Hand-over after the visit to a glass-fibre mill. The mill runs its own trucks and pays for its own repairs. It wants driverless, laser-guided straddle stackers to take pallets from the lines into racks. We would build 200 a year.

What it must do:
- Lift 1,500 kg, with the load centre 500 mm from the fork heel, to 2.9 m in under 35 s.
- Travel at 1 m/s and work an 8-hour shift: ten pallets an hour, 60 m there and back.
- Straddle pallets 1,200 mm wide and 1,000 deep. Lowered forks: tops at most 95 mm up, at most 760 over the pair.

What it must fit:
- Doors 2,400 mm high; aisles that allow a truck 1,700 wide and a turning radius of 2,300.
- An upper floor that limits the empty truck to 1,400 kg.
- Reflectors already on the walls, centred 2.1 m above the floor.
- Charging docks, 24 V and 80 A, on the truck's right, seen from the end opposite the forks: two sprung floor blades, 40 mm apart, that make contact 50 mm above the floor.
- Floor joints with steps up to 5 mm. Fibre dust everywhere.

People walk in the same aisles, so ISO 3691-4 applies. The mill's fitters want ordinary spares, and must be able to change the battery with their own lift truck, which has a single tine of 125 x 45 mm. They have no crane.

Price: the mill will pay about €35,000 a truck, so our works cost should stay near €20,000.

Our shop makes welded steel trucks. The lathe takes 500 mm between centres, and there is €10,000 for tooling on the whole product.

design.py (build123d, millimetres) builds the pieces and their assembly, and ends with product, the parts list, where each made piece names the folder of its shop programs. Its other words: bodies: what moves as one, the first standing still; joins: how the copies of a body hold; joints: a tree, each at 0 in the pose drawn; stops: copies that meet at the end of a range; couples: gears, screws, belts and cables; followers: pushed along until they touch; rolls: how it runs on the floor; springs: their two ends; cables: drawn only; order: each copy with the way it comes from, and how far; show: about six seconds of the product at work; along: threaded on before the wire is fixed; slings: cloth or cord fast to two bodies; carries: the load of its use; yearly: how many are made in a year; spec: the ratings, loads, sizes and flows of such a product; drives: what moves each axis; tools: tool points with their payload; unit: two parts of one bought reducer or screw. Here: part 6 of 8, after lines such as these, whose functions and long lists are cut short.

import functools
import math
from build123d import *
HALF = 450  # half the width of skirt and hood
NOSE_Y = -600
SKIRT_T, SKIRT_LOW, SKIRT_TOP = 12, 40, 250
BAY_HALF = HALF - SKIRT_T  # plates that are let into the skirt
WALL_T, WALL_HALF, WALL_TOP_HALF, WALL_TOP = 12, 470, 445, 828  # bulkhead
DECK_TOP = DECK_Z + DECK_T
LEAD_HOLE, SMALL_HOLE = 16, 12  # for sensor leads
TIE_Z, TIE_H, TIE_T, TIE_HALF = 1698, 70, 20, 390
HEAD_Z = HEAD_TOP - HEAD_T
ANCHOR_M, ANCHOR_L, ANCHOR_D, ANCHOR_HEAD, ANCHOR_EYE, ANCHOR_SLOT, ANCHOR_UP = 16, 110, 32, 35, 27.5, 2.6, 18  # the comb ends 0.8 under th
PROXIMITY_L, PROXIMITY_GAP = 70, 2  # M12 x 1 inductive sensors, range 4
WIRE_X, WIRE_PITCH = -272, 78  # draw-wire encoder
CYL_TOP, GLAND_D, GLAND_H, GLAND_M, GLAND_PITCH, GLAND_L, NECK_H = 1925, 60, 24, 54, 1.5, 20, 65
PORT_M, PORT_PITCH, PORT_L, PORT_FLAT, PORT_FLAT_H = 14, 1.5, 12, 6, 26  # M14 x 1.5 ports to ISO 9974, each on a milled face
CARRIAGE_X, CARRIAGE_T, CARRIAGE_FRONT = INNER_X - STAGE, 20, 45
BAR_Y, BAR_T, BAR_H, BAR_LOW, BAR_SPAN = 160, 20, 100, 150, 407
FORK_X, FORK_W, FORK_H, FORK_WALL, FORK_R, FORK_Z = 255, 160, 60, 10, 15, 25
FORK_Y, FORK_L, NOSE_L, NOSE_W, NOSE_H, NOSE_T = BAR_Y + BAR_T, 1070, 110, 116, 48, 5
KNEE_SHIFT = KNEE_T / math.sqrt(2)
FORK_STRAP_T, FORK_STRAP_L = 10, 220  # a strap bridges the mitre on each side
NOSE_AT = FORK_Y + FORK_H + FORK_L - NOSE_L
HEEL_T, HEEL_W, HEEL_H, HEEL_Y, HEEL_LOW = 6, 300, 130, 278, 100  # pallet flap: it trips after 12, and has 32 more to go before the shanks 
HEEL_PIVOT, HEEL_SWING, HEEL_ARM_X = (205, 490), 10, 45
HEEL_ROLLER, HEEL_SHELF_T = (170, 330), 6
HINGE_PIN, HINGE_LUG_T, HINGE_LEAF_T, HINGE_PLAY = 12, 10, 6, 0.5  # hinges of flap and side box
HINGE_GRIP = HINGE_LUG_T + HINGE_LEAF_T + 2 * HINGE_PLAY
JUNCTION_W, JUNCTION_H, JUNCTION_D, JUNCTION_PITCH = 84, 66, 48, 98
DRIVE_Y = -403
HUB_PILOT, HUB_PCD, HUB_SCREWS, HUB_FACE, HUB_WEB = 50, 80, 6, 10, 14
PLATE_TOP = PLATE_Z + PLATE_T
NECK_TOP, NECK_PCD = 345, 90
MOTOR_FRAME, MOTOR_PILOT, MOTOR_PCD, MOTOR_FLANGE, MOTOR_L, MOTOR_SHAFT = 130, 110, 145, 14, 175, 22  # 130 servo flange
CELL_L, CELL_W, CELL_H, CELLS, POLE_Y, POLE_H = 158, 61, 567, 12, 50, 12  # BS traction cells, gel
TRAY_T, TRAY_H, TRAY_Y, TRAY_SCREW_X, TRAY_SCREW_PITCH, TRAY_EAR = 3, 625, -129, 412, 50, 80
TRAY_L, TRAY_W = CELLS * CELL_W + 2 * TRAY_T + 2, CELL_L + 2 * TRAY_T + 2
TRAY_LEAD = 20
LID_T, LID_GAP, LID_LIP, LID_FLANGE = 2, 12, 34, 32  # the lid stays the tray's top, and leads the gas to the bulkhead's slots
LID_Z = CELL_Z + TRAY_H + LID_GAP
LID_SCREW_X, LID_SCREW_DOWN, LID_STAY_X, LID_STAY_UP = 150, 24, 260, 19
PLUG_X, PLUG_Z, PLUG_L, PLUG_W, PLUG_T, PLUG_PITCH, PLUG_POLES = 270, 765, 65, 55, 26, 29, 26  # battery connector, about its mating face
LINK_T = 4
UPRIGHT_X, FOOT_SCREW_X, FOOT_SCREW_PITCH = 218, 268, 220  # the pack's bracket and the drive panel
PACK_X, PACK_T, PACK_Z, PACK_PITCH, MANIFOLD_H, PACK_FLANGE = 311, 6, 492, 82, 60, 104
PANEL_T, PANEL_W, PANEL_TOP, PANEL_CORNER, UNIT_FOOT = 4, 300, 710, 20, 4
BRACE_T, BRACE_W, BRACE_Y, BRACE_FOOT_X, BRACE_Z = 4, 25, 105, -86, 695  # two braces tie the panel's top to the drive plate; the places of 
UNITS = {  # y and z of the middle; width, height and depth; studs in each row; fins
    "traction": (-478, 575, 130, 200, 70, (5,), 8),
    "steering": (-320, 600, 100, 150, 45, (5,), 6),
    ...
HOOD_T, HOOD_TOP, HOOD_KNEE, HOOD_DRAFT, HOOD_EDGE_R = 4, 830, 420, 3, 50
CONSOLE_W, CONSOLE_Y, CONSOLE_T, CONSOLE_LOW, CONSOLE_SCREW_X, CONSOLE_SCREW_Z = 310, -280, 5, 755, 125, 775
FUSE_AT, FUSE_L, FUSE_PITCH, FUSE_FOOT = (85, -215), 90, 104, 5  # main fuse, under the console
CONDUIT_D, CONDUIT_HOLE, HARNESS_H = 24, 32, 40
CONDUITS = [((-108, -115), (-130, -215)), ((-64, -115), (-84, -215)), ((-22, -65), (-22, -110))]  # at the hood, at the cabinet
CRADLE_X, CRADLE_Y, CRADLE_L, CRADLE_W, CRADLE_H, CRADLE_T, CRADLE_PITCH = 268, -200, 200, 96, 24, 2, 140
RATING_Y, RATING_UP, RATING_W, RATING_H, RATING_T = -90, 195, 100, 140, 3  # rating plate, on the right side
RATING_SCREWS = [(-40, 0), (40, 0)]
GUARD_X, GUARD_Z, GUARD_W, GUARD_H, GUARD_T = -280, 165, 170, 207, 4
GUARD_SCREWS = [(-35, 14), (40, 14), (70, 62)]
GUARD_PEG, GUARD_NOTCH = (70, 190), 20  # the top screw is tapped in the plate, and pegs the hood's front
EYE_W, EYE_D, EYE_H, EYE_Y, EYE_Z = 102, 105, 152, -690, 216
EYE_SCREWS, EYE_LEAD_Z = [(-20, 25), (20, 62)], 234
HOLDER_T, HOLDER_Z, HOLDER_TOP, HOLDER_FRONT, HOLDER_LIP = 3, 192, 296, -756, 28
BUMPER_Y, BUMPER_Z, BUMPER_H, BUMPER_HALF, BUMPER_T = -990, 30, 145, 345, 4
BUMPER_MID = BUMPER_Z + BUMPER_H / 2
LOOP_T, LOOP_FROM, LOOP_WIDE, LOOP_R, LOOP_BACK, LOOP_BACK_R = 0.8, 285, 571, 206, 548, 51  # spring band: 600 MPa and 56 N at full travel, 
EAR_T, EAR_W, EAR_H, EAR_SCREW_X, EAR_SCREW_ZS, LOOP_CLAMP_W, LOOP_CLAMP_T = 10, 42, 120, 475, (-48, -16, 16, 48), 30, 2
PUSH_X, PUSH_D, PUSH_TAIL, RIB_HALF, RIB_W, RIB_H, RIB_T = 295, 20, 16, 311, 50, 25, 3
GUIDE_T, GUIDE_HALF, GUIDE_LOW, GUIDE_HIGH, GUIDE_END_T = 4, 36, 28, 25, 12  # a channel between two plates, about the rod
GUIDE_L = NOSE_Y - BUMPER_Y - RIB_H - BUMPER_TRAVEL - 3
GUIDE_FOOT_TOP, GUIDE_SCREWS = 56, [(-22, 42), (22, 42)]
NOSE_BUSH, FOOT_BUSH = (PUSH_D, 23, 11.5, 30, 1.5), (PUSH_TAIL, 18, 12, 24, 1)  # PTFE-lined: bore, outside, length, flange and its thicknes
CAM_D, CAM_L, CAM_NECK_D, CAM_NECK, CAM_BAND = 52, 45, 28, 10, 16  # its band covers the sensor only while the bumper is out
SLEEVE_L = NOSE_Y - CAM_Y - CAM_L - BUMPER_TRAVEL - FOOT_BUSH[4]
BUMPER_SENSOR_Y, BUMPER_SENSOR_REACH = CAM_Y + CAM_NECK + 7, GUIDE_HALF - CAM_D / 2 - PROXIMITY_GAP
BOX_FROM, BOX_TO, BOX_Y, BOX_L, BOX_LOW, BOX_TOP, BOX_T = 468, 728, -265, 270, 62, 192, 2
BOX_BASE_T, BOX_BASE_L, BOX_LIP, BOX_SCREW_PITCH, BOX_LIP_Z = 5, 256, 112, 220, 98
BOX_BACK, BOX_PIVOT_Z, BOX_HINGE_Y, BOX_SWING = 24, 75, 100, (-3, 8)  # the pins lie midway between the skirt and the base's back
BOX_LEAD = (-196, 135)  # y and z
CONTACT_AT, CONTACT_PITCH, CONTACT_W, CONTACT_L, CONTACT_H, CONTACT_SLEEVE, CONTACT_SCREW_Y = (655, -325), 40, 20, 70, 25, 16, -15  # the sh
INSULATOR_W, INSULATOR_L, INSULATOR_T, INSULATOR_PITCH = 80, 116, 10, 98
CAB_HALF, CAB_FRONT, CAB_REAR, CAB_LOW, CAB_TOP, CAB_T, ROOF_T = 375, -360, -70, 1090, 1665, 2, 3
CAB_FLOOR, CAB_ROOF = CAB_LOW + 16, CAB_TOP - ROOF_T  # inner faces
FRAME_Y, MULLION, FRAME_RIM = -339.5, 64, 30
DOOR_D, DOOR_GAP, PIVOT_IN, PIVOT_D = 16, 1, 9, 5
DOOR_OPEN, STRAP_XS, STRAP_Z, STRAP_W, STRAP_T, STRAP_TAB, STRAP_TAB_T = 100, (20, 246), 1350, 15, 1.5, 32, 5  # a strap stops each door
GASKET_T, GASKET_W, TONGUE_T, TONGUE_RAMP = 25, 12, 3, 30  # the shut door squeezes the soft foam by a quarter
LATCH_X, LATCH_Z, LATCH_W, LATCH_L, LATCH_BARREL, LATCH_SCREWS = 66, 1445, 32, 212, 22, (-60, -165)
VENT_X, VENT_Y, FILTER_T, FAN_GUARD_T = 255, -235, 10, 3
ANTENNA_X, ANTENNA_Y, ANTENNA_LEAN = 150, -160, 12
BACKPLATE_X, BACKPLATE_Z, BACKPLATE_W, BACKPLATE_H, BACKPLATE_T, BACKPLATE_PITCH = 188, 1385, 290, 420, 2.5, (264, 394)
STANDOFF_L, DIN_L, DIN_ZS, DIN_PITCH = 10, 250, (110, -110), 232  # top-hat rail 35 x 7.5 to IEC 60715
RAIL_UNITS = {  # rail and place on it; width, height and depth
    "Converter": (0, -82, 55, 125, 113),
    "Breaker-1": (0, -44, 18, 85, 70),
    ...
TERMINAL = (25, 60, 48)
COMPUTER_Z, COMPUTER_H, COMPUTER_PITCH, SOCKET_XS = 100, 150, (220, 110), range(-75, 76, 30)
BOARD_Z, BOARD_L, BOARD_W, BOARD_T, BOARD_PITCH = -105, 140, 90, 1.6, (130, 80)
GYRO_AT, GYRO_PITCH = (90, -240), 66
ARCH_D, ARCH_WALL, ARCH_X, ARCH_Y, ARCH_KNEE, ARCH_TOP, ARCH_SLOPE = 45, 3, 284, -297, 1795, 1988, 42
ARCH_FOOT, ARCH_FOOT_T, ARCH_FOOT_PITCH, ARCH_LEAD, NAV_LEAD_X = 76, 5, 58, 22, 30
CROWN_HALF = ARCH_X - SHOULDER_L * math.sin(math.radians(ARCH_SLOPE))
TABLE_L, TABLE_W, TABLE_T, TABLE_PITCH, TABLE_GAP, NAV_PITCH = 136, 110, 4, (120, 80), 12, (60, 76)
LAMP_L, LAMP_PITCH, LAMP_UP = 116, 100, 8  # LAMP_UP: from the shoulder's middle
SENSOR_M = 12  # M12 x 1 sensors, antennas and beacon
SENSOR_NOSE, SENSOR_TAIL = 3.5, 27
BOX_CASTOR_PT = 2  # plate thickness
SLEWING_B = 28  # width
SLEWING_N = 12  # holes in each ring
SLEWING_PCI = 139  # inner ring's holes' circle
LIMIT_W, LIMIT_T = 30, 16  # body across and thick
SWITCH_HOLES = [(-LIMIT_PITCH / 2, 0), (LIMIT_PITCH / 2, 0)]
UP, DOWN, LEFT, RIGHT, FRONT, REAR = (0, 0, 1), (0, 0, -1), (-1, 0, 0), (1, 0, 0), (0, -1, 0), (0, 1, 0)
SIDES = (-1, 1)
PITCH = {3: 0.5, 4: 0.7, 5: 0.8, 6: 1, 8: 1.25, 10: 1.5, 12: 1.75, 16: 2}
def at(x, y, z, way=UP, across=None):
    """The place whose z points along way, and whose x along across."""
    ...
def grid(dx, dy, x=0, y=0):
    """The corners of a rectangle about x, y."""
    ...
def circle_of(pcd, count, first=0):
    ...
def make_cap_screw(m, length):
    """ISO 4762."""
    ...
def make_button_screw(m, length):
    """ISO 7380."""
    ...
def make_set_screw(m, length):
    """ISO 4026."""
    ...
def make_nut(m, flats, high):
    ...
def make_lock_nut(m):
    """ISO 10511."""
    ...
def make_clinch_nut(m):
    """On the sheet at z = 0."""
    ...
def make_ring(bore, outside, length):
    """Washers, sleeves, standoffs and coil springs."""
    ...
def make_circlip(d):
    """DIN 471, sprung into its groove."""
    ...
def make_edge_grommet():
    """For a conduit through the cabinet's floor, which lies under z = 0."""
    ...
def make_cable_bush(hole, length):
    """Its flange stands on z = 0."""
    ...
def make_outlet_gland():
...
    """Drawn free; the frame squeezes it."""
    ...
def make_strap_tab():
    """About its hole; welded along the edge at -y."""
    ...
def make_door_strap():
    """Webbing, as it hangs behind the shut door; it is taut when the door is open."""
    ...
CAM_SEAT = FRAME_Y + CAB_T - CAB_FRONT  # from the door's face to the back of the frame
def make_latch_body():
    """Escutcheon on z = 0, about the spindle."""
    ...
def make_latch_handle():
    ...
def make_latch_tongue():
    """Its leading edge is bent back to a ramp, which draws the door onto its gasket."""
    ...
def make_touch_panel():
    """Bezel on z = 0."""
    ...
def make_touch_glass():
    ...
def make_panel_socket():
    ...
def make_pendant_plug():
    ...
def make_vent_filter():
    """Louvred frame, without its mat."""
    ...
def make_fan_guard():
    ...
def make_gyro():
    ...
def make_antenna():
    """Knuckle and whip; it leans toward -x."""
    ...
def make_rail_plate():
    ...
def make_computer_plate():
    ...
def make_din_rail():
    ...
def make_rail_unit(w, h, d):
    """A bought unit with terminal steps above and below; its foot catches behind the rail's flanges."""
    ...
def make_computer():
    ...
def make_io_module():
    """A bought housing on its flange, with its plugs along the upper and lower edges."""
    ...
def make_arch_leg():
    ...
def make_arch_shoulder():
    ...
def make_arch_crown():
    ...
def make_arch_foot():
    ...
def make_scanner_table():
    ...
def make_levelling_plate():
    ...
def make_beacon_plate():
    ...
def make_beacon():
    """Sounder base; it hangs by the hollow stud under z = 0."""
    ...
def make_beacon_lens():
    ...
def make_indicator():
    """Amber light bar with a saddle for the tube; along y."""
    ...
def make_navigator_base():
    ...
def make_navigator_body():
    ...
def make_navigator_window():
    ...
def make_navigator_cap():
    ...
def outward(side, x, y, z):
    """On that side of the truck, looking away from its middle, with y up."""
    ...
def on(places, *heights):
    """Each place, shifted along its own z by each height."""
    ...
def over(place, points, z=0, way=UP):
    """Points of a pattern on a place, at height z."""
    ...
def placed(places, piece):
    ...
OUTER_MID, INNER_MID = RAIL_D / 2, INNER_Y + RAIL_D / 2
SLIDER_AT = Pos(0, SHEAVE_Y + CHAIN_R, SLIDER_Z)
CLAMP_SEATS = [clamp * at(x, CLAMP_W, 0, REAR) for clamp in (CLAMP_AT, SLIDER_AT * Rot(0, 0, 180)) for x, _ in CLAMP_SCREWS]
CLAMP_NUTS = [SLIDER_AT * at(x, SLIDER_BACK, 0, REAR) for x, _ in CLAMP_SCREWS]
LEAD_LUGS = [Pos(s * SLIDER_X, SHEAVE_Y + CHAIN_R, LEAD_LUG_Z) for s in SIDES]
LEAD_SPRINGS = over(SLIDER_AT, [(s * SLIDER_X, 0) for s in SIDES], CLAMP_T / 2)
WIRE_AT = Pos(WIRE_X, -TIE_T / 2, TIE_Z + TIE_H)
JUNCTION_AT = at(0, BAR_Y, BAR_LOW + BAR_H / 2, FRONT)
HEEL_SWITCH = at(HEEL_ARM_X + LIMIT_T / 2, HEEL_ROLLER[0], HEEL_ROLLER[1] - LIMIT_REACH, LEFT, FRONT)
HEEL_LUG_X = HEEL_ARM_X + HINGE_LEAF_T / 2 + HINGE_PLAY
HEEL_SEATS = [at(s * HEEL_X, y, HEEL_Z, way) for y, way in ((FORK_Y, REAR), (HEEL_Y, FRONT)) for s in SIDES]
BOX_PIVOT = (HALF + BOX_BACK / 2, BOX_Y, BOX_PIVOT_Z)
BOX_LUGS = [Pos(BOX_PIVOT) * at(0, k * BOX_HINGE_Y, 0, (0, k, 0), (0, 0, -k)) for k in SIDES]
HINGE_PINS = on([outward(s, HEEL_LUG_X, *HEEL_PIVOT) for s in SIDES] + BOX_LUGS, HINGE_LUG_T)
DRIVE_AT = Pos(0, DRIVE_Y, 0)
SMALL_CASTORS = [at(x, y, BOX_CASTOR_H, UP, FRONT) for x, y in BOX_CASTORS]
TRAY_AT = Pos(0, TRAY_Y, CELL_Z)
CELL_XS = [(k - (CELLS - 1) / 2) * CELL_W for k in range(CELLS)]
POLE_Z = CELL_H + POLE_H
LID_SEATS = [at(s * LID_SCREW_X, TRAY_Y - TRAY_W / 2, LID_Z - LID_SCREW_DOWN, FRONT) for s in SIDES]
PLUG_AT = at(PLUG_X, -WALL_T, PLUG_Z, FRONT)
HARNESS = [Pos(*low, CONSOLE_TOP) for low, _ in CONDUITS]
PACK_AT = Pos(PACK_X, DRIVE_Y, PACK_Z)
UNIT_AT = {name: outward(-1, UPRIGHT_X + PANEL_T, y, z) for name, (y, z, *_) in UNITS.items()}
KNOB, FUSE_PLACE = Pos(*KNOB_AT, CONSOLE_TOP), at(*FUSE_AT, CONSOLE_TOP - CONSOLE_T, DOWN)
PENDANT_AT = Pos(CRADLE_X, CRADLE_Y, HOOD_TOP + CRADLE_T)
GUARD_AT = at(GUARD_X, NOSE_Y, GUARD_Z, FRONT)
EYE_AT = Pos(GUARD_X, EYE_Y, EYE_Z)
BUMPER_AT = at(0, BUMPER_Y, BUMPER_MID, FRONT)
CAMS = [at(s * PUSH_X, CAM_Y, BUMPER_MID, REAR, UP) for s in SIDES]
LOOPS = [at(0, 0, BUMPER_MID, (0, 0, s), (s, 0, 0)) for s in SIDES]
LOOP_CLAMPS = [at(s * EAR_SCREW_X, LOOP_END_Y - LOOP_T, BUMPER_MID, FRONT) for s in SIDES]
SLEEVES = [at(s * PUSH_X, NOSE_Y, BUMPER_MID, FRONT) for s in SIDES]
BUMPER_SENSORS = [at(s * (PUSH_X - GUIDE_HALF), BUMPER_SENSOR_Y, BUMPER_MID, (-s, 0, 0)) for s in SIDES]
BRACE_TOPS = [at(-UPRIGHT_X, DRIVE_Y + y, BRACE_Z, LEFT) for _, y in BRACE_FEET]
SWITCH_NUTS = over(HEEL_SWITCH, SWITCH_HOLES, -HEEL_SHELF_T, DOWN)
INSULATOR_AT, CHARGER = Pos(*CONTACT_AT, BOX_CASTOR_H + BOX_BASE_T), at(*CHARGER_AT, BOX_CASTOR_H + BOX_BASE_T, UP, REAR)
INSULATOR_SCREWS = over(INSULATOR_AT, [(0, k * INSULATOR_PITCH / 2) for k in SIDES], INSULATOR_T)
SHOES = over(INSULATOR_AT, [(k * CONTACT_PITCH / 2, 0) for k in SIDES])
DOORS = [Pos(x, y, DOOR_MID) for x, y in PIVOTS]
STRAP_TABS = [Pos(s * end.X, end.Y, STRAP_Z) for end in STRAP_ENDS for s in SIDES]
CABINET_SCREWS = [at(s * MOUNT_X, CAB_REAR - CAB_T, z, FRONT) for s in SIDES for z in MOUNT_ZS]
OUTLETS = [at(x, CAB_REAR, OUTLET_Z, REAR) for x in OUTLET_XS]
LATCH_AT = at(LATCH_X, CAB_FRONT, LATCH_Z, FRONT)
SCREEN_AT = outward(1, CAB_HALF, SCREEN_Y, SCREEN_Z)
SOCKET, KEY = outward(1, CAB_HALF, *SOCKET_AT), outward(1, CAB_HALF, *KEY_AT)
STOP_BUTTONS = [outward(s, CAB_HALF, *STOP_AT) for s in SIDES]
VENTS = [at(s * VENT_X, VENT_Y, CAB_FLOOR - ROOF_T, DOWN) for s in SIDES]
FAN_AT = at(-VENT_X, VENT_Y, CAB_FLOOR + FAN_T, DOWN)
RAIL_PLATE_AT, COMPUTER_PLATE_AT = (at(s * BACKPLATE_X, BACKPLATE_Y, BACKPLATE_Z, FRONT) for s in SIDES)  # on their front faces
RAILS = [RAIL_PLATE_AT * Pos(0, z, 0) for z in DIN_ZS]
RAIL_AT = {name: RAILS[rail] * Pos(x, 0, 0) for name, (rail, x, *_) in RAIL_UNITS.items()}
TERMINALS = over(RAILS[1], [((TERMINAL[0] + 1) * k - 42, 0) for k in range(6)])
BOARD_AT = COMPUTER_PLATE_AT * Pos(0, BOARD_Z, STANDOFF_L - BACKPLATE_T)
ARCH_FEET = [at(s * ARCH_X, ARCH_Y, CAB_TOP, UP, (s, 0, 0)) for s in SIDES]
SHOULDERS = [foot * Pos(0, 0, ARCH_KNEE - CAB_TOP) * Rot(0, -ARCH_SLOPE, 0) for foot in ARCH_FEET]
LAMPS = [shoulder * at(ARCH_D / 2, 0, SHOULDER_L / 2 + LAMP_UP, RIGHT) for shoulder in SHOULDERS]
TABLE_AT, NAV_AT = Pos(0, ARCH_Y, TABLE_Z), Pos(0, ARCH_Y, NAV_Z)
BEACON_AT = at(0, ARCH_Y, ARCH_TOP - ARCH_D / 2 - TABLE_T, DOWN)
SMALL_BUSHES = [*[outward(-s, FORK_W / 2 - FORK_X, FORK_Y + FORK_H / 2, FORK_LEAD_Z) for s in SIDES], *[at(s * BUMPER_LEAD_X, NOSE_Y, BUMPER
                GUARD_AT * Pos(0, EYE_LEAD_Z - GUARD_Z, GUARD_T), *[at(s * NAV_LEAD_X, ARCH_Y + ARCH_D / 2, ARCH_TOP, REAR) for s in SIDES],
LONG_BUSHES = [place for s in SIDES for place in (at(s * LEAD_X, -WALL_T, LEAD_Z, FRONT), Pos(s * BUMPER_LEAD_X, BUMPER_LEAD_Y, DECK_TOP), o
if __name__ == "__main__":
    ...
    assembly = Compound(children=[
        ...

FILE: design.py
        *placed(over(WIRE_AT, [(k * WIRE_PITCH / 2, 0) for k in SIDES], 4), make_cap_screw(5, 12)),  # Wire encoder screw
        at(WIRE_X, -TIE_T / 2 - 5, HEAD_Z, DOWN) * make_wire_end(),  # Wire end-1
        *placed([at(x, INNER_MID, 0, RIGHT) for x in (-CARRIAGE_X, CARRIAGE_X - CARRIAGE_T)], make_carriage_plate()),  # Carriage plate
        at(0, FORK_Y, BAR_LOW + BAR_H / 2, FRONT) * make_lower_fork_bar(),  # Lower fork bar-1
        at(0, FORK_Y, BAR_LOW + BAR_SPAN - BAR_H / 2, FRONT) * make_upper_fork_bar(),  # Upper fork bar-1
        *placed([Pos(s * FORK_X, FORK_Y + FORK_H / 2, FORK_Z + KNEE_SHIFT) for s in SIDES], make_fork_shank()),  # Fork shank
        *placed([at(s * FORK_X, FORK_Y + (FORK_H + KNEE_SHIFT) / 2, FORK_Z + (FORK_H + KNEE_SHIFT) / 2, (0, -1, 1)) for s in SIDES], make_fork_knee()),  # Fork knee
        *placed([at(s * FORK_X, FORK_Y + KNEE_SHIFT, FORK_Z + FORK_H / 2, REAR, LEFT) for s in SIDES], make_fork_blade()),  # Fork blade
        *placed([at(s * FORK_X + x, FORK_Y, FORK_Z, RIGHT) for s in SIDES for x in (-FORK_W / 2 - FORK_STRAP_T, FORK_W / 2)], make_fork_strap()),  # Fork strap
        *placed([Pos(s * FORK_X, FORK_Y + FORK_H / 2, BAR_LOW + BAR_SPAN) for s in SIDES], make_shank_cap()),  # Shank cap
        *placed([Pos(s * FORK_X, NOSE_AT, FORK_Z + FORK_H - NOSE_H) for s in SIDES], make_fork_nose()),  # Fork nose
        *placed([Pos(s * FORK_X, NOSE_AT, FORK_Z + FORK_H - NOSE_T) for s in SIDES], make_fork_tip_plate()),  # Fork tip plate
        HEEL_SWITCH * Pos(0, 0, -HEEL_SHELF_T) * make_heel_shelf(),  # Heel shelf-1
        at(0, HEEL_Y + HEEL_T, HEEL_LOW, FRONT) * make_heel_plate(),  # Heel plate-1
        *placed([at(s * HEEL_ARM_X, *HEEL_PIVOT, RIGHT) for s in SIDES], make_heel_arm()),  # Heel arm
        *placed([at(x, *HEEL_PIVOT, RIGHT, UP) for x in (-HEEL_LUG_X - HINGE_LUG_T, HEEL_LUG_X)], make_heel_lug()),  # Heel lug
        *placed(HINGE_PINS, make_hinge_pin()),  # Hinge pin
        *placed(on(HINGE_PINS, -HINGE_GRIP - 1.15), make_circlip(HINGE_PIN)),  # Hinge circlip
        *placed(HEEL_SEATS, make_spring_spigot()),  # Spring spigot
        *placed(HEEL_SEATS[:2], make_heel_spring()),  # Heel spring
        HEEL_SWITCH * make_limit_switch(),  # Limit switch-1
        HEEL_SWITCH * make_limit_plunger(),  # Limit plunger-1
        *placed(over(HEEL_SWITCH, SWITCH_HOLES, LIMIT_T), make_cap_screw(4, 30)),  # Heel switch screw
        *placed(SWITCH_NUTS, make_ring(4.3, 9, 0.8)),  # Switch washer
        *placed(on(SWITCH_NUTS, 0.8), make_lock_nut(4)),  # Switch nut
        JUNCTION_AT * make_junction_box(),  # Junction box-1
        *placed(over(JUNCTION_AT, [(s * JUNCTION_PITCH / 2, 0) for s in SIDES], 3), make_cap_screw(5, 12)),  # Junction screw
        *placed(LEAD_LUGS, make_lead_lug()),  # Lead lug
        *placed([lug * at(0, 0, 0, DOWN) for lug in LEAD_LUGS], make_guide_screw_screw()),  # Slider pin
        *placed(LEAD_SPRINGS, make_lead_spring()),  # Lead spring
        SLIDER_AT * make_lead_slider(),  # Lead slider-1
        *placed(on(CLAMP_NUTS, 1.6), make_lock_nut(6)),  # Clamp nut
        TRAY_AT * Pos(0, 0, -TRAY_T) * make_tray_floor(),  # Tray floor-1
        *placed([TRAY_AT, TRAY_AT * Rot(0, 0, 180)], make_tray_wall()),  # Tray wall
        *placed([TRAY_AT * outward(s, TRAY_L / 2, 0, TRAY_H) for s in SIDES], make_tray_stirrup()),  # Tray stirrup
        *placed(over(TRAY_AT, TRAY_SCREWS), make_cap_screw(8, 12)),  # Tray screw
        *placed(over(TRAY_AT, [(x, 0) for x in CELL_XS]), make_cell()),  # Cell
        *placed(over(TRAY_AT, [(x, 0) for x in CELL_XS], CELL_H), make_cell_valve()),  # Cell valve
        *placed(over(TRAY_AT, [(x + CELL_W / 2, POLE_Y * SIDES[k % 2]) for k, x in enumerate(CELL_XS[:-1])], POLE_Z), make_cell_link()),  # Cell link
        *placed([TRAY_AT * Location((s * CELL_XS[-1], POLE_Y, POLE_Z), -90 * s) for s in SIDES], make_cable_lug(10)),  # Battery lug
        *placed(over(TRAY_AT, [(x, k * POLE_Y) for x in CELL_XS for k in SIDES], POLE_Z + LINK_T), make_pole_screw()),  # Pole screw
        *placed([TRAY_AT * outward(s, TRAY_L / 2, POLE_Y, POLE_Z + 7) for s in SIDES], make_cable_bush(TRAY_LEAD, 6)),  # Tray bush
        Pos(0, TRAY_Y, LID_Z) * make_battery_lid(),  # Battery lid-1
        *placed(on(LID_SEATS, LID_T), make_cap_screw(5, 8)),  # Lid screw
        *placed([at(s * LID_STAY_X, -WALL_T - LID_T, LID_Z + LID_STAY_UP, FRONT) for s in SIDES], make_cap_screw(8, 12)),  # Lid stay screw
        PLUG_AT * make_battery_socket(),  # Battery socket-1
        PLUG_AT * make_battery_plug(),  # Battery plug-1
        *placed(over(PLUG_AT, PLUG_SCREWS, PLUG_T), make_cap_screw(6, 35)),  # Socket screw
        Pos(UPRIGHT_X, DRIVE_Y, DECK_TOP) * make_pack_bracket(),  # Pack bracket-1
        PACK_AT * make_pack_manifold(),  # Pack manifold-1
        PACK_AT * make_pack_tank(),  # Pack tank-1
        PACK_AT * make_pack_motor(),  # Pack motor-1
        *placed([PACK_AT * bolt * Pos(0, 0, 6) for bolt in PACK_BOLTS], make_cap_screw(6, 16)),  # Pack flange screw
        *placed([at(UPRIGHT_X, DRIVE_Y + k * PACK_PITCH / 2, PACK_Z, LEFT) for k in SIDES], make_cap_screw(10, 20)),  # Pack screw
        *placed([DRIVE_AT * Pos(x, y, DECK_TOP + (PACK_T if x > 0 else PANEL_T)) for x, y in FOOT_SCREWS], make_cap_screw(8, 20)),  # Foot screw
        at(-UPRIGHT_X, DRIVE_Y, DECK_TOP, UP, LEFT) * make_drive_panel(),  # Drive panel-1
        *placed(over(DRIVE_AT, [(0, y) for _, y in BRACE_FEET], PLATE_TOP), make_panel_brace()),  # Panel brace
        *placed(over(DRIVE_AT, BRACE_FEET, PLATE_TOP + BRACE_T) + on(BRACE_TOPS, PANEL_T), make_cap_screw(6, 20)),  # Brace screw
        *placed([top * at(0, 0, -BRACE_T, DOWN) for top in BRACE_TOPS], make_lock_nut(6)),  # Brace nut
        UNIT_AT["traction"] * make_panel_unit("traction"),  # Traction drive-1
        UNIT_AT["steering"] * make_panel_unit("steering"),  # Steering drive-1
        UNIT_AT["pump"] * make_panel_unit("pump"),  # Pump controller-1
        UNIT_AT["contactor"] * make_panel_unit("contactor"),  # Contactor-1
        UNIT_AT["fuses"] * make_panel_unit("fuses"),  # Fuse block-1
        UNIT_AT["signals"] * make_panel_unit("signals"),  # Signal box-1
        *placed([place for name in UNITS for place in over(UNIT_AT[name], unit_holes(name), UNIT_FOOT)], make_cap_screw(5, 10)),  # Unit screw
        *placed([place for name in UNITS for place in over(UNIT_AT[name], unit_holes(name), -PANEL_T, DOWN)], make_clinch_nut(5)),  # Panel nut
        Location() * make_hood(),  # Hood-1
        *placed(HOOD_SCREWS, make_button_screw(6, 10)),  # Hood screw
        Location() * make_console(),  # Console-1
        *placed([at(x, -WALL_T - CONSOLE_T, z, FRONT) for x, z in CONSOLE_SCREWS], make_cap_screw(8, 16)),  # Console screw
        FUSE_PLACE * make_main_fuse(),  # Main fuse-1
        *placed(over(FUSE_PLACE, FUSE_SCREWS, FUSE_FOOT), make_cap_screw(5, 10)),  # Fuse screw
        KNOB * make_disconnect(),  # Disconnect-1
        KNOB * make_nut(22, 28, 5),  # Disconnect nut-1
        KNOB * make_disconnect_knob(),  # Disconnect knob-1
        *placed(HARNESS, make_panel_socket()),  # Harness socket
        *placed([socket * at(0, 0, -CONSOLE_T, DOWN) for socket in HARNESS], make_nut(22, 28, 5)),  # Harness nut
        *placed(HARNESS, make_harness_plug()),  # Harness plug
        Pos(CRADLE_X, CRADLE_Y, HOOD_TOP) * make_cradle(),  # Cradle-1
        *placed([Pos(x, y, HOOD_TOP + CRADLE_T) for x, y in CRADLE_SCREWS], make_button_screw(5, 16)),  # Cradle screw
        *placed([at(x, y, HOOD_TOP - HOOD_T, DOWN) for x, y in CRADLE_SCREWS], make_lock_nut(5)),  # Cradle nut
        RATING_AT * make_rating_plate(),  # Rating plate-1
        *placed(over(RATING_AT, RATING_SCREWS, RATING_T), make_button_screw(4, 16)),  # Rating screw
        *placed(over(RATING_AT, RATING_SCREWS, -HOOD_T, DOWN), make_lock_nut(4)),  # Rating nut
        PENDANT_AT * make_pendant(),  # Pendant-1
        PENDANT_AT * Pos(24, 0, 49) * make_jog_wheel(),  # Jog wheel-1
        PENDANT_AT * at(112, 0, 28, RIGHT) * make_cord_sleeve(),  # Cord sleeve-1
        GUARD_AT * make_guard_plate(),  # Guard plate-1
        *placed(over(GUARD_AT, GUARD_SCREWS, GUARD_T), make_button_screw(8, 16)),  # Guard screw
        GUARD_AT * Pos(*GUARD_PEG, GUARD_T) * make_button_screw(5, 16),  # Guard peg-1
        Pos(GUARD_X, EYE_Y, HOLDER_Z) * make_scanner_holder(),  # Scanner holder-1
        EYE_AT * make_safety_scanner(),  # Safety scanner-1
        EYE_AT * make_scanner_optics(),  # Safety scanner optics-1
        *placed([EYE_AT * outward(s, EYE_W / 2 + HOLDER_T, y, z) for s in SIDES for y, z in EYE_SCREWS], make_button_screw(5, 10)),  # Scanner screw
        *placed([Pos(s * PUSH_X, NOSE_Y - GUIDE_L / 2, BUMPER_MID) for s in SIDES], make_bumper_guide()),  # Bumper guide
        *placed(on(SLEEVES, GUIDE_END_T / 2), make_guide_foot()),  # Guide foot
        *placed(on(SLEEVES, GUIDE_L - GUIDE_END_T / 2), make_guide_nose()),  # Guide nose
        *placed(SLEEVES, make_guide_sleeve()),  # Guide sleeve

        *placed(on(SLEEVES, SLEEVE_L), make_flanged_bush(*FOOT_BUSH)),  # Foot bush
        *placed(on(CAMS, -NOSE_BUSH[4]), make_flanged_bush(*NOSE_BUSH)),  # Nose bush
        *placed([place for sleeve in SLEEVES for place in over(sleeve, GUIDE_SCREWS, GUIDE_END_T)], make_cap_screw(8, 25)),  # Guide screw
        *placed(BUMPER_SENSORS, make_proximity_sensor(SENSOR_M, PROXIMITY_L, BUMPER_SENSOR_REACH)),  # Bumper sensor
        BUMPER_AT * make_bumper_plate(),  # Bumper plate-1
        at(0, BUMPER_Y, BUMPER_MID, RIGHT, DOWN) * make_bumper_rib(),  # Bumper rib-1
        *placed(LOOPS, make_bumper_loop()),  # Bumper loop
        *placed(LOOPS, make_loop_skin()),  # Loop skin
        *placed([at(s * PUSH_X, BUMPER_Y + RIB_T, BUMPER_MID, REAR) for s in SIDES], make_push_rod()),  # Push rod
        *placed(over(BUMPER_AT, [(x, 0) for x in (-PUSH_X, PUSH_X, 0)], BUMPER_T), make_button_screw(8, 20)),  # Bumper screw
        *placed(over(BUMPER_AT, LOOP_SCREWS, BUMPER_T), make_button_screw(6, 16)),  # Loop screw
        *placed(over(BUMPER_AT, LOOP_SCREWS, -LOOP_T, DOWN), make_lock_nut(6)),  # Loop nut
        *placed(LOOP_CLAMPS, make_loop_clamp()),  # Loop clamp
        *placed([clamp * Pos(0, z, LOOP_CLAMP_T) for clamp in LOOP_CLAMPS for z in EAR_SCREW_ZS], make_button_screw(6, 12)),  # Ear screw
        BUMPER_AT * at(0, 0, -RIB_T, DOWN) * make_lock_nut(8),  # Bumper nut-1
        *placed(CAMS, make_bumper_cam()),  # Bumper cam
        *placed([cam * at(PUSH_TAIL / 2 + 16, 0, CAM_NECK + CAM_BAND / 2, RIGHT) for cam in CAMS], make_set_screw(6, 16)),  # Cam set screw
        *placed(on(CAMS, CAM_NECK + CAM_BAND), make_bumper_spring()),  # Bumper spring
        Pos(HALF, BOX_Y, 0) * make_side_box_base(),  # Side box base-1
        *placed(BOX_LUGS, make_box_lug()),  # Box lug
        *placed([Pos(BOX_PIVOT) * at(0, y, 0, FRONT) for y in (HINGE_PLAY + HINGE_LEAF_T - BOX_HINGE_Y, BOX_HINGE_Y - HINGE_PLAY)], make_box_ear()),  # Box ear
        Pos(HALF, BOX_Y, 0) * make_side_box_cover(),  # Side box cover-1
        *placed([outward(1, BOX_TO, BOX_Y + k * BOX_SCREW_PITCH / 2, BOX_LIP_Z) for k in SIDES], make_button_screw(5, 8)),  # Cover screw
        *placed(SMALL_CASTORS, make_box_castor_plate()),  # Small castor plate
        *placed(SMALL_CASTORS, make_box_castor_fork()),  # Small castor fork
        *placed(SMALL_CASTORS, make_box_castor_wheel()),  # Small castor wheel
        *placed([place for castor in SMALL_CASTORS for place in over(castor, BOX_CASTOR_HOLES, -BOX_CASTOR_PT, DOWN)], make_cap_screw(5, 8)),  # Small castor screw
        INSULATOR_AT * make_insulator(),  # Insulator-1
        *placed(on(INSULATOR_SCREWS, 0), make_ring(5.3, 10, 1)),  # Insulator washer
        *placed(on(INSULATOR_SCREWS, 1), make_cap_screw(5, 16)),  # Insulator screw
        *placed(SHOES, make_contact_shoe()),  # Contact shoe
        *placed([shoe * Pos(0, CONTACT_SCREW_Y, INSULATOR_T) for shoe in SHOES], make_cap_screw(5, 20)),  # Shoe screw
        *placed(SHOES, make_contact_sleeve()),  # Contact sleeve
        *placed(on(SHOES, INSULATOR_T), make_cable_lug(8)),  # Contact lug
        *placed(on(SHOES, INSULATOR_T + LINK_T), make_cap_screw(8, 25)),  # Contact screw
        CHARGER * make_panel_unit("contactor"),  # Contactor-2
        *placed(over(CHARGER, unit_holes("contactor"), UNIT_FOOT), make_cap_screw(5, 10)),  # Contactor screw
        *placed(SMALL_BUSHES, make_cable_bush(SMALL_HOLE, 12)),  # Small bush
        *placed(LONG_BUSHES, make_cable_bush(LEAD_HOLE, 22)),  # Long bush
        at(BAY_HALF, *BOX_LEAD, LEFT) * make_cable_bush(CONDUIT_HOLE, SKIRT_T),  # Box bush-1
        Pos(0, 0, CAB_LOW) * make_cabinet_shell(),  # Cabinet shell-1
        Pos(0, 0, CAB_FLOOR) * make_cabinet_floor(),  # Cabinet floor-1
        Pos(0, 0, CAB_ROOF) * make_cabinet_roof(),  # Cabinet roof-1
        at(0, FRAME_Y + CAB_T, DOOR_MID, FRONT) * make_door_frame(),  # Door frame-1
        *placed(CABINET_SCREWS + CLAMP_SEATS + CLAMP_NUTS, make_ring(6.4, 18, 1.6)),  # Large washer
        *placed(on(CABINET_SCREWS, 1.6), make_cap_screw(6, 10)),  # Cabinet screw
        DOORS[0] * make_left_door(),  # Left door-1
        DOORS[1] * make_right_door(),  # Right door-1
        at(4, CAB_FRONT + DOOR_D + CAB_T, DOOR_MID, FRONT) * make_door_strip(),  # Door strip-1
        *placed([at(s * BACKPLATE_X, CAB_FRONT + CAB_T, DOOR_MID, REAR) for s in SIDES], make_door_gasket()),  # Door gasket
        *placed([at(x, y, z, way) for x, y in PIVOTS for z, way in ((CAB_FLOOR - ROOF_T, DOWN), (CAB_TOP, UP))], make_grooved_pin_pin()),  # Door pin
        *placed(STRAP_TABS, make_strap_tab()),  # Strap tab
        *placed([at(*STRAP_TABS[k].position + (0, 0, STRAP_TAB_T), UP, STRAP_TABS[k + 2].position - STRAP_TABS[k].position) for k in range(2)], make_door_strap()),  # Door strap
        *placed(on(STRAP_TABS, STRAP_TAB_T + STRAP_T), make_ring(5.3, 10, 1)),  # Strap washer
        *placed(on(STRAP_TABS, STRAP_TAB_T + STRAP_T + 1), make_cap_screw(5, 8)),  # Strap screw
        *placed([Pos(x, y, CAB_FLOOR) for x, y in PIVOTS], make_ring(5.3, 10, DOOR_GAP)),  # Door washer
        LATCH_AT * make_latch_body(),  # Latch body-1
        LATCH_AT * make_latch_handle(),  # Latch handle-1
        LATCH_AT * Pos(0, 0, -CAM_SEAT - TONGUE_T) * make_latch_tongue(),  # Latch tongue-1
        *placed([LATCH_AT * at(0, down, -CAB_T, DOWN) for down in LATCH_SCREWS] + [LATCH_AT * at(0, 0, -CAM_SEAT - TONGUE_T, DOWN)], make_button_screw(5, 8)),  # Latch screw
        SCREEN_AT * make_touch_panel(),  # Touch panel-1
        SCREEN_AT * make_touch_glass(),  # Touch glass-1
        *placed([at(CAB_HALF - CAB_T, y, z, LEFT) for y, z in SCREEN_SCREWS], make_cap_screw(4, 8)),  # Screen screw
        SOCKET * make_panel_socket(),  # Pendant socket-1
        SOCKET * at(0, 0, -CAB_T, DOWN) * make_nut(22, 28, 5),  # Socket nut-1
        SOCKET * make_pendant_plug(),  # Pendant plug-1
        KEY * make_key_selector_switch_head(),  # Key switch-1
        KEY * make_key_selector_switch_nut(),  # Key switch nut-1
        KEY * make_key_selector_switch_lock(),  # Key switch lock-1
        KEY * make_key_selector_switch_contacts(),  # Key switch contacts-1
        *placed(STOP_BUTTONS, make_emergency_stop_body()),  # Stop button body
        *placed(STOP_BUTTONS, make_emergency_stop_head()),  # Stop button head
        *placed(STOP_BUTTONS, make_emergency_stop_nut()),  # Stop button nut
        *placed(STOP_BUTTONS, make_emergency_stop_contacts()),  # Stop button contacts
        *placed(VENTS, make_vent_filter()),  # Vent filter
        FAN_AT * make_fan_frame(),  # Fan frame-1
        FAN_AT * make_fan_rotor(),  # Fan rotor-1
        *placed(over(VENTS[0], FAN_SCREWS, 4), make_cap_screw(4, 40)),  # Fan screw
        FAN_AT * Pos(0, 0, -FAN_GUARD_T) * make_fan_guard(),  # Fan guard-1
        *placed(over(FAN_AT, FAN_SCREWS, -FAN_GUARD_T, DOWN), make_lock_nut(4)),  # Fan nut
        *placed(over(VENTS[1], FAN_SCREWS, 4), make_cap_screw(4, 10)),  # Filter screw
        Pos(*GYRO_AT, CAB_FLOOR) * make_gyro(),  # Inertial sensor-1
        *placed(over(Pos(*GYRO_AT, CAB_FLOOR), [(k * GYRO_PITCH / 2, 0) for k in SIDES], 3), make_cap_screw(4, 8)),  # Gyro screw
        *placed(over(VENTS[1], FAN_SCREWS, -ROOF_T, DOWN) + over(Pos(0, 0, CAB_FLOOR), GYRO_SCREWS, -ROOF_T, DOWN), make_clinch_nut(4)),  # Floor nut
        *placed([at(*high, CAB_FLOOR - ROOF_T, DOWN) for _, high in CONDUITS], make_edge_grommet()),  # Floor grommet
        *placed([at(s * ARCH_X, ARCH_Y, CAB_ROOF, DOWN) for s in SIDES], make_cable_bush(ARCH_LEAD, 10)),  # Arch bush
        *placed(OUTLETS, make_outlet_gland()),  # Outlet gland
        *placed([outlet * at(0, 0, -CAB_T, DOWN) for outlet in OUTLETS], make_nut(20, 26, 6)),  # Outlet nut
        *placed([Location((-ANTENNA_X, ANTENNA_Y, CAB_TOP), 90), Pos(ANTENNA_X, ANTENNA_Y, CAB_TOP)], make_antenna()),  # Antenna
        *placed([at(s * ANTENNA_X, ANTENNA_Y, CAB_ROOF, DOWN) for s in SIDES], make_nut(SENSOR_M, 18, 6)),  # Antenna nut
        *placed([place for plate in (RAIL_PLATE_AT, COMPUTER_PLATE_AT) for place in over(plate, BACKPLATE_SCREWS, -STANDOFF_L - BACKPLATE_T)], make_ring(5, 7.1, STANDOFF_L)),  # Plate standoff
        *placed(over(RAIL_PLATE_AT, BACKPLATE_SCREWS) + over(COMPUTER_PLATE_AT, BACKPLATE_SCREWS), make_cap_screw(5, 8)),  # Backplate screw
        RAIL_PLATE_AT * Pos(0, 0, -BACKPLATE_T) * make_rail_plate(),  # Rail plate-1
        *placed(over(RAIL_PLATE_AT, RAIL_SCREWS, -BACKPLATE_T, DOWN) + over(COMPUTER_PLATE_AT, grid(*COMPUTER_PITCH, 0, COMPUTER_Z), -BACKPLATE_T, DOWN), make_clinch_nut(4)),  # Backplate nut
        *placed(RAILS, make_din_rail()),  # DIN rail
        *placed(over(RAIL_PLATE_AT, RAIL_SCREWS, 1), make_button_screw(4, 6)),  # Rail screw
        RAIL_AT["Converter"] * make_rail_unit(*RAIL_UNITS["Converter"][2:]),  # Converter-1
        *placed([RAIL_AT["Breaker-1"], RAIL_AT["Breaker-2"]], make_rail_unit(*RAIL_UNITS["Breaker-1"][2:])),  # Breaker
        RAIL_AT["Safety controller"] * make_rail_unit(*RAIL_UNITS["Safety controller"][2:]),  # Safety controller-1
        RAIL_AT["Radio client"] * make_rail_unit(*RAIL_UNITS["Radio client"][2:]),  # Radio client-1
        RAIL_AT["Ethernet switch"] * make_rail_unit(*RAIL_UNITS["Ethernet switch"][2:]),  # Ethernet switch-1
        *placed(TERMINALS, make_rail_unit(*TERMINAL)),  # Terminal block
        COMPUTER_PLATE_AT * Pos(0, 0, -BACKPLATE_T) * make_computer_plate(),  # Computer plate-1
        COMPUTER_PLATE_AT * Pos(0, COMPUTER_Z, 0) * make_computer(),  # Computer-1
        *placed(over(COMPUTER_PLATE_AT, grid(*COMPUTER_PITCH, 0, COMPUTER_Z), 3), make_cap_screw(4, 8)),  # Computer screw
        *placed(over(BOARD_AT, grid(*BOARD_PITCH), -STANDOFF_L), make_ring(3, 4.2, STANDOFF_L)),  # Board standoff
        BOARD_AT * make_io_module(),  # IO module-1
        *placed(over(BOARD_AT, grid(*BOARD_PITCH), BOARD_T), make_cap_screw(3, 6)),  # Board screw
        *placed(ARCH_FEET, make_arch_foot()),  # Arch foot
        *placed([place for foot in ARCH_FEET for place in over(foot, ARCH_SCREWS, ARCH_FOOT_T)], make_button_screw(6, 12)),  # Arch screw
        *placed([place for foot in ARCH_FEET for place in over(foot, ARCH_SCREWS, -ROOF_T, DOWN)], make_clinch_nut(6)),  # Roof nut
        *placed(on(ARCH_FEET, ARCH_FOOT_T), make_arch_leg()),  # Arch leg
        *placed(SHOULDERS, make_arch_shoulder()),  # Arch shoulder
        at(CROWN_HALF, ARCH_Y, ARCH_TOP, LEFT, UP) * make_arch_crown(),  # Arch crown-1
        TABLE_AT * make_scanner_table(),  # Scanner table-1
        BEACON_AT * Pos(0, 0, -TABLE_T) * make_beacon_plate(),  # Beacon plate-1
        BEACON_AT * make_beacon(),  # Beacon-1
        BEACON_AT * make_beacon_lens(),  # Beacon lens-1
        *placed(LAMPS, make_indicator()),  # Indicator
        *placed([lamp * Pos(0, k * LAMP_PITCH / 2, 4) for lamp in LAMPS for k in SIDES], make_cap_screw(3, 8)),  # Indicator screw
        NAV_AT * Pos(0, 0, -TABLE_T) * make_levelling_plate(),  # Levelling plate-1
        *placed([place for z, way in ((TABLE_T + TABLE_GAP, DOWN), (TABLE_T, UP), (0, DOWN)) for place in over(TABLE_AT, grid(*TABLE_PITCH), z, way)], make_nut(5, 8, 4.7)),  # Levelling nut
        *placed(over(NAV_AT, grid(*TABLE_PITCH)), make_button_screw(5, 30)),  # Levelling screw
        NAV_AT * make_navigator_base(),  # Navigator base-1
        NAV_AT * make_navigator_body(),  # Navigator body-1
        NAV_AT * make_navigator_window(),  # Navigator window-1
        NAV_AT * make_navigator_cap(),  # Navigator cap-1
        *placed(over(NAV_AT, grid(*NAV_PITCH), -TABLE_T, DOWN), make_button_screw(5, 10)),  # Navigator screw
    ])

# ---- Product

DARK, YELLOW = "#34355e paint", "#f6c211 paint"
S235, S355, DC01, C45, FREE = "mild steel S235", "structural steel S355", "steel DC01", "steel C45", "free-cutting steel 11SMnPb30"


def made(material, finish, *names, **more):
    return {name: {"folder": name.lower().replace(" ", "_"), "material": material, "finish": finish, **more} for name in names}


def standard(size, *names):
    return {name: {"bought": size} for name in names}


def unit(title, *parts, **more):
    """The parts of one bought unit: (name, material, finish, grams, threads...)."""
    return {name: {"bought": title, "material": material, "finish": finish, "grams": grams, **({"threads": list(threads)} if threads else {}), **more} for name, material, finish, grams, *threads in parts}


def thread(male, d, place, depth, pitch=None):
    """From a place down its z."""
    return {"male": male, "d": d, "pitch": pitch or PITCH[d], "from": spot(place), "to": spot(place, 0, 0, -depth)}


def tapped(d, depth, places):
    return [thread(False, d, place, depth) for place in places]


def spot(place, x=0, y=0, z=0):
    return [round(v, 3) for v in (place * Pos(x, y, z)).position]


def copies(name, count, first=1):
    return [f"{name}-{k}" for k in range(first, first + count)]


def one(*names):
    return [f"{name}-1" for name in names]


ORIGIN = Location()
SENSOR_THREAD = thread(True, SENSOR_M, Pos(0, 0, SENSOR_NOSE), SENSOR_NOSE + SENSOR_TAIL, 1)
SOCKET_THREADS = thread(True, 22, ORIGIN, 16, 1.5), thread(True, 22, Pos(0, 0, 12), 9, 1.5)
PLUG_THREAD = thread(False, 22, Pos(0, 0, 12), 7, 1.5)
PORT_THREAD = thread(True, PORT_M, ORIGIN, PORT_L, PORT_PITCH)
NUT_22 = thread(False, 22, Pos(0, 0, 5), 5, 1.5)

PIECES = {
    **made(S355, DARK, "Bulkhead", "Cross beam", "Leg", "Leg cheek", "Bogie plate", "Outer rail", "Rail rib", "Left inner rail", "Right inner rail", "Mast tie", "Anchor lug", "Anchor block", "Anchor ledge", "Head plate", "Head band", "Foot bar", "Sheave cheek", "Roller pin", "Drive post",
           "Carriage plate", "Lower fork bar", "Upper fork bar", "Fork shank", "Fork knee", "Fork blade", "Fork strap", "Drive plate", "Cylinder base", "Barrel"),
    **made(S355, DARK, "Cylinder neck", threads=[thread(False, GLAND_M, Pos(0, 0, NECK_H), GLAND_L + 1, GLAND_PITCH)]),
    **made(S235, DARK, "Skirt", "Deck", "Partition", "Battery floor", "Leg cap", "Tip bar", "Cylinder pad", "Cylinder ring", "Cabinet mount", "Hood tab", "Bumper ear", "Mast flag", "Pulley cheek", "Shank cap", "Fork nose", "Fork tip plate",
           "Chain keeper", "Pulley keeper", "Mast vane", "Lead lug", "Heel shelf", "Heel lug", "Box lug", "Pack bracket", "Panel brace", "Hood stay"),
    **made(S235, "black paint", "Tray floor", "Tray wall", "Tray stirrup", "Bumper guide", "Guide foot", "Guide nose", "Bumper rib"),
    **made(DC01, "black paint", "Battery lid"),
    **made(S235, YELLOW, "Guard plate", "Scanner holder", "Bumper plate", "Side box base", "Arch foot", "Arch leg", "Arch shoulder", "Arch crown", "Scanner table", "Beacon plate", "Levelling plate", "Heel plate", "Heel arm", "Spring spigot", "Box ear", "Console", "Strap tab"),
    **made(DC01, YELLOW, "Cabinet shell", "Cabinet floor", "Cabinet roof", "Door frame", "Left door", "Right door", "Door strip", "Side box cover", "Cradle"),
    **made("spring steel", YELLOW, "Bumper loop", flexible=True),
    **made(S235, "zinc steel", "Castor shim", "Sheave spacer", "Carriage stop", "Latch tongue", "Slack disc", "Pinion washer", "Encoder washer", "Loop clamp"),
    **made("galvanised steel DX51D", "zinc steel", "Rail plate", "Computer plate"),
    **made(FREE, "zinc steel", "Roller sleeve", "Bumper cam", "Guide sleeve", "Pulley pin", "Hinge pin", "Tee block"),
    **made(C45, "zinc steel", "Push rod", "Rod collar", "Slack cup"),
    **made(C45, "blackened steel", "Load axle", "Bogie pin", "Sheave pin", "Sheave", "Ring gear", "Encoder pinion", "Wheel hub", "Motor adaptor"),
    **made("alloy steel 42CrMo4", "blackened steel", "Steering pinion"),
    **made(S235, "steel", "Piston washer"),
    **made("cast iron", "cast iron", "Piston", "Rod guide"),
    **made("cast iron", DARK, "Gland", threads=[thread(True, GLAND_M, Pos(0, 0, -4), GLAND_L - 4, GLAND_PITCH)]),
    **made("hardened shaft steel", "chrome", "Piston rod"),
    **made("alloy steel 42CrMo4", "blackened steel", "Chain anchor", threads=[thread(True, ANCHOR_M, Pos(0, 0, -5), ANCHOR_L - 5)]),
    **made("phosphor bronze", "bronze", "Side pad"),
    **made("copper", "copper", "Contact shoe", "Contact sleeve"),
    **made("aluminium 5052-H32", "aluminium", "Drive panel", "Rating plate"),
    **made("acetal (POM)", "black plastic", "Cable pulley", "Lead clamp", "Lead slider"),
    **made("PET", "clear", "Mast guard"),
    **made("phenolic laminate", "#6b3a1e plastic", "Insulator"),
    **made("ABS", YELLOW, "Hood"),
    **made("foam", "black foam", "Door gasket"),
    **made("spring steel", "zinc steel", "Bumper spring", "Heel spring", "Slack spring", "Lead spring"),
    **standard("ISO4762 M3x6", "Board screw"),
    **standard("ISO4762 M3x8", "Indicator screw"),
    **standard("ISO4762 M4x8", "Screen screw", "Gyro screw", "Computer screw"),
    **standard("ISO4762 M4x10", "Filter screw"),
    **standard("ISO4762 M4x12", "Encoder end screw"),
    **standard("ISO4762 M4x30", "Heel switch screw"),
    **standard("ISO4762 M4x40", "Fan screw"),
    **standard("ISO4762 M5x8", "Small castor screw", "Backplate screw", "Strap screw", "Lid screw"),
    **standard("ISO4762 M5x10", "Unit screw", "Fuse screw", "Contactor screw"),
    **standard("ISO4762 M5x12", "Wire encoder screw", "Junction screw"),
    **standard("ISO4762 M5x16", "Insulator screw"),
    **standard("ISO4762 M5x20", "Shoe screw"),
    **standard("ISO4762 M6x10", "Cabinet screw"),
    **standard("ISO4762 M6x16", "Stay screw", "Pack flange screw"),
    **standard("ISO4762 M6x20", "Reducer screw", "Brace screw"),
    **standard("ISO4762 M6x25", "Ring screw"),
    **standard("ISO4762 M6x30", "Pipe clamp screw"),
    **standard("ISO4762 M6x35", "Socket screw"),
    **standard("ISO4762 M6x40", "Tee screw"),
    **standard("ISO4762 M6x60", "Brake screw", "Clamp screw"),
    **standard("ISO4762 M8x12", "Tray screw", "Lid stay screw"),
    **standard("ISO4762 M8x16", "Console screw"),
    **standard("ISO4762 M8x20", "Foot screw", "Pinion end screw"),
    **standard("ISO4762 M8x25", "Adaptor screw", "Contact screw", "Guide screw"),
    **standard("ISO4762 M8x30", "Slewing screw", "Gear screw", "Motor screw"),
    **standard("ISO4762 M8x40", "Stop screw"),
    **standard("ISO4762 M10x20", "Pack screw"),
    **standard("ISO4762 M10x25", "Castor screw", "Hub screw"),
    **standard("ISO4762 M10x30", "Anchor block screw"),
    **standard("ISO4762 M10x40", "Gearbox screw"),
    **standard("ISO4762 M12x25", "Piston screw"),
    **standard("ISO4762 M12x40", "Post screw"),
    **standard("ISO4762 M12x50", "Rod screw"),
    **standard("ISO7380 M4x6", "Rail screw"),
    **standard("ISO7380 M4x10", "Flag screw"),
    **standard("ISO7380 M4x16", "Rating screw"),
    **standard("ISO7380 M5x8", "Cover screw", "Latch screw"),
    **standard("ISO7380 M5x10", "Scanner screw", "Navigator screw"),
    **standard("ISO7380 M5x12", "Edge screw", "Mast guard screw"),
    **standard("ISO7380 M5x16", "Cradle screw", "Guard peg"),
    **standard("ISO7380 M5x30", "Levelling screw"),
    **standard("ISO7380 M6x10", "Hood screw"),
    **standard("ISO7380 M6x12", "Arch screw", "Ear screw"),
    **standard("ISO7380 M6x16", "Loop screw"),
    **standard("ISO7380 M8x16", "Guard screw"),
    **standard("ISO7380 M8x20", "Bumper screw"),
    **standard("ISO4026 M4x4", "Encoder hub screw"),
    **standard("ISO4026 M6x6", "Pinion set screw"),
    **standard("ISO4026 M6x12", "Encoder set screw"),
    **standard("ISO4026 M6x16", "Cam set screw"),
    **standard("ISO4026 M6x20", "Pad set screw"),
    **standard("ISO4026 M12x12", "Side pad lock screw"),
    **standard("ISO4026 M12x16", "Side pad screw"),
    **standard("ISO4026 M12x50", "Piston stud"),
    **standard("ISO10511 M4", "Fan nut", "Switch nut", "Rating nut"),
    **standard("ISO7040 M5", "Cradle nut"),
    **standard("ISO7040 M6", "Loop nut", "Clamp nut", "Brace nut"),
    **standard("ISO7040 M8", "Bumper nut"),
    **standard("ISO4032 M5", "Levelling nut"),
    **standard("ISO4032 M16", "Anchor nut"),
    **standard("ISO4035 M16", "Anchor lock nut"),
    **standard("ISO4035 M12x1", "Antenna nut"),
    **standard("CLINCH M4", "Floor nut", "Backplate nut"),
    **standard("CLINCH M5", "Panel nut", "Mast guard nut"),
    **standard("CLINCH M6", "Roof nut"),
    **standard("ISO7089 M4", "Switch washer"),
    **standard("ISO7089 M5", "Insulator washer", "Strap washer"),
    **standard("ORING 45x2", "O-ring"),
    **standard("NYLON M5", "Door washer"),
    **standard("STANDOFF M3x10", "Board standoff"),
    **standard("STANDOFF M5x10", "Plate standoff"),
    **standard("BEARING 6204", "Load bearing outer ring", "Load bearing inner ring"),
    **unit("deep groove ball bearing 6305-2RS, 25 x 62 x 17", ("Sheave bearing outer ring", "bearing steel", "ground steel", 130), ("Sheave bearing inner ring", "bearing steel", "ground steel", 100)),
    **unit("mast guide roller bearing 40 x 104.6 x 30, sealed, static 60 kN", ("Mast roller", "bearing steel", "ground steel", 1050), ("Mast roller inner ring", "bearing steel", "ground steel", 480)),
    **unit("grooved pin 5 x 10, round head, steel, ISO 8746", ("Door pin", "mild steel", "zinc steel", 2.368)),
    "Chain circlip": {"bought": "DIN6799 5", "flexible": True},
    **unit("shaft circlip DIN 471 12 x 1", ("Pulley circlip", "spring steel", "blackened spring steel", 0.5), flexible=True),
    **unit("shaft circlip DIN 471 12 x 1, zinc plated", ("Hinge circlip", "spring steel", "zinc steel", 0.5), flexible=True),
    **unit("shaft circlip DIN 471 20 x 1.2", ("Bogie circlip", "spring steel", "blackened spring steel", 1.3), flexible=True),
    **unit("shaft circlip DIN 471 25 x 1.2", ("Sheave circlip", "spring steel", "blackened spring steel", 1.9), flexible=True),
    **unit("shaft circlip DIN 471 40 x 1.75", ("Roller circlip", "spring steel", "blackened spring steel", 6), flexible=True),
    **unit("shoulder screw 10 x 120, M8, ISO 7379, 12.9", ("Slider pin", "alloy steel 12.9", "blackened steel", 88, thread(True, 8, Pos(0, 0, -2.8), 10.2))),
    **unit("load roller 85 x 80, polyurethane on steel, for two 6204, 700 kg", ("Load roller", "steel", "#a3342b plastic", 1100)),
    **unit("press-on polyurethane tyre 230 x 70 on a steel band, bore 170, 1200 kg", ("Drive tyre", "steel", "#a3342b plastic", 3200)),
    **unit("shim ring DIN 988 20 x 28 x 1.5", ("Roller shim", "steel", "steel", 3.5)),
    **unit("flanged bush 20 x 23 x 11.5, steel lined with PTFE", ("Nose bush", "steel", "tin", 11)),

    **unit("flanged bush 16 x 18 x 12, steel lined with PTFE", ("Foot bush", "steel", "tin", 6)),
    **unit("spring-loaded swivel castor, top plate 140 x 110, 125 x 50 polyurethane, 400 kg; 1500 N at 195 high, 60 N/mm, 10 each way", ("Castor plate", "zinc steel", "zinc steel", 723), ("Castor fork", "zinc steel", "zinc steel", 1900),
           ("Castor arm", "zinc steel", "zinc steel", 650), ("Castor spring", "spring steel", "blackened spring steel", 300), ("Castor wheel", "rubber", "grey", 900)),
    **unit("swivel castor, top plate 60 x 60, 50 x 20 rubber, 40 kg", ("Small castor plate", "zinc steel", "zinc steel", 86), ("Small castor fork", "zinc steel", "blackened steel", 93), ("Small castor wheel", "rubber", "#b0485a rubber", 33)),
    **unit("bolted crossed roller bearing 115 x 240 x 28, static 135 kN", ("Slewing outer ring", "bearing steel", "ground steel", 3971),
           ("Slewing inner ring", "bearing steel", "ground steel", 2829, *tapped(8, SLEWING_B, over(ORIGIN, circle_of(SLEWING_PCI, SLEWING_N), SLEWING_B)))),
    **unit("vertical wheel gearbox, helical-bevel reducer 30:1, 450 N m, wheel load 1200 kg", ("Gearbox case", "cast iron", "grey paint", 19000, *tapped(8, 18, over(ORIGIN, NECK_SCREWS, NECK_TOP))),
           ("Gearbox output", "steel", "steel", 4200, *tapped(10, 15.5, over(ORIGIN, circle_of(HUB_PCD, HUB_SCREWS), 25.5))), ("Gearbox layshaft", "steel", "steel", 1000), ("Gearbox input", "steel", "steel", 1250)),
    **unit("brushless servo motor, 130 frame, 24 V, 1500 W, 3000 rpm, 4.8 N m, peak 14.3 N m", ("Traction stator", "steel", "black paint", 6500, *tapped(6, 13, over(ORIGIN, BRAKE_SCREWS, MOTOR_L))), ("Traction rotor", "steel", "steel", 3300)),
    **unit("spring-applied brake 14 N m, 24 V, bore 20, 128 x 48.4, with hand release", ("Brake body", S235, "zinc steel", 1718), ("Brake plate", S235, "nitrided grey steel", 626), ("Brake rotor", "steel", "black linings", 255),
           ("Brake release", "steel", "zinc steel", 100)),
    **unit("hollow-shaft safety encoder 58, sin/cos, 2048 lines, PL d, two outputs, 5 V", ("Traction encoder", "aluminium", "aluminium", 220), ("Traction encoder disc", "steel", "steel", 60, thread(False, 4, at(10, 0, 43, RIGHT), 4))),
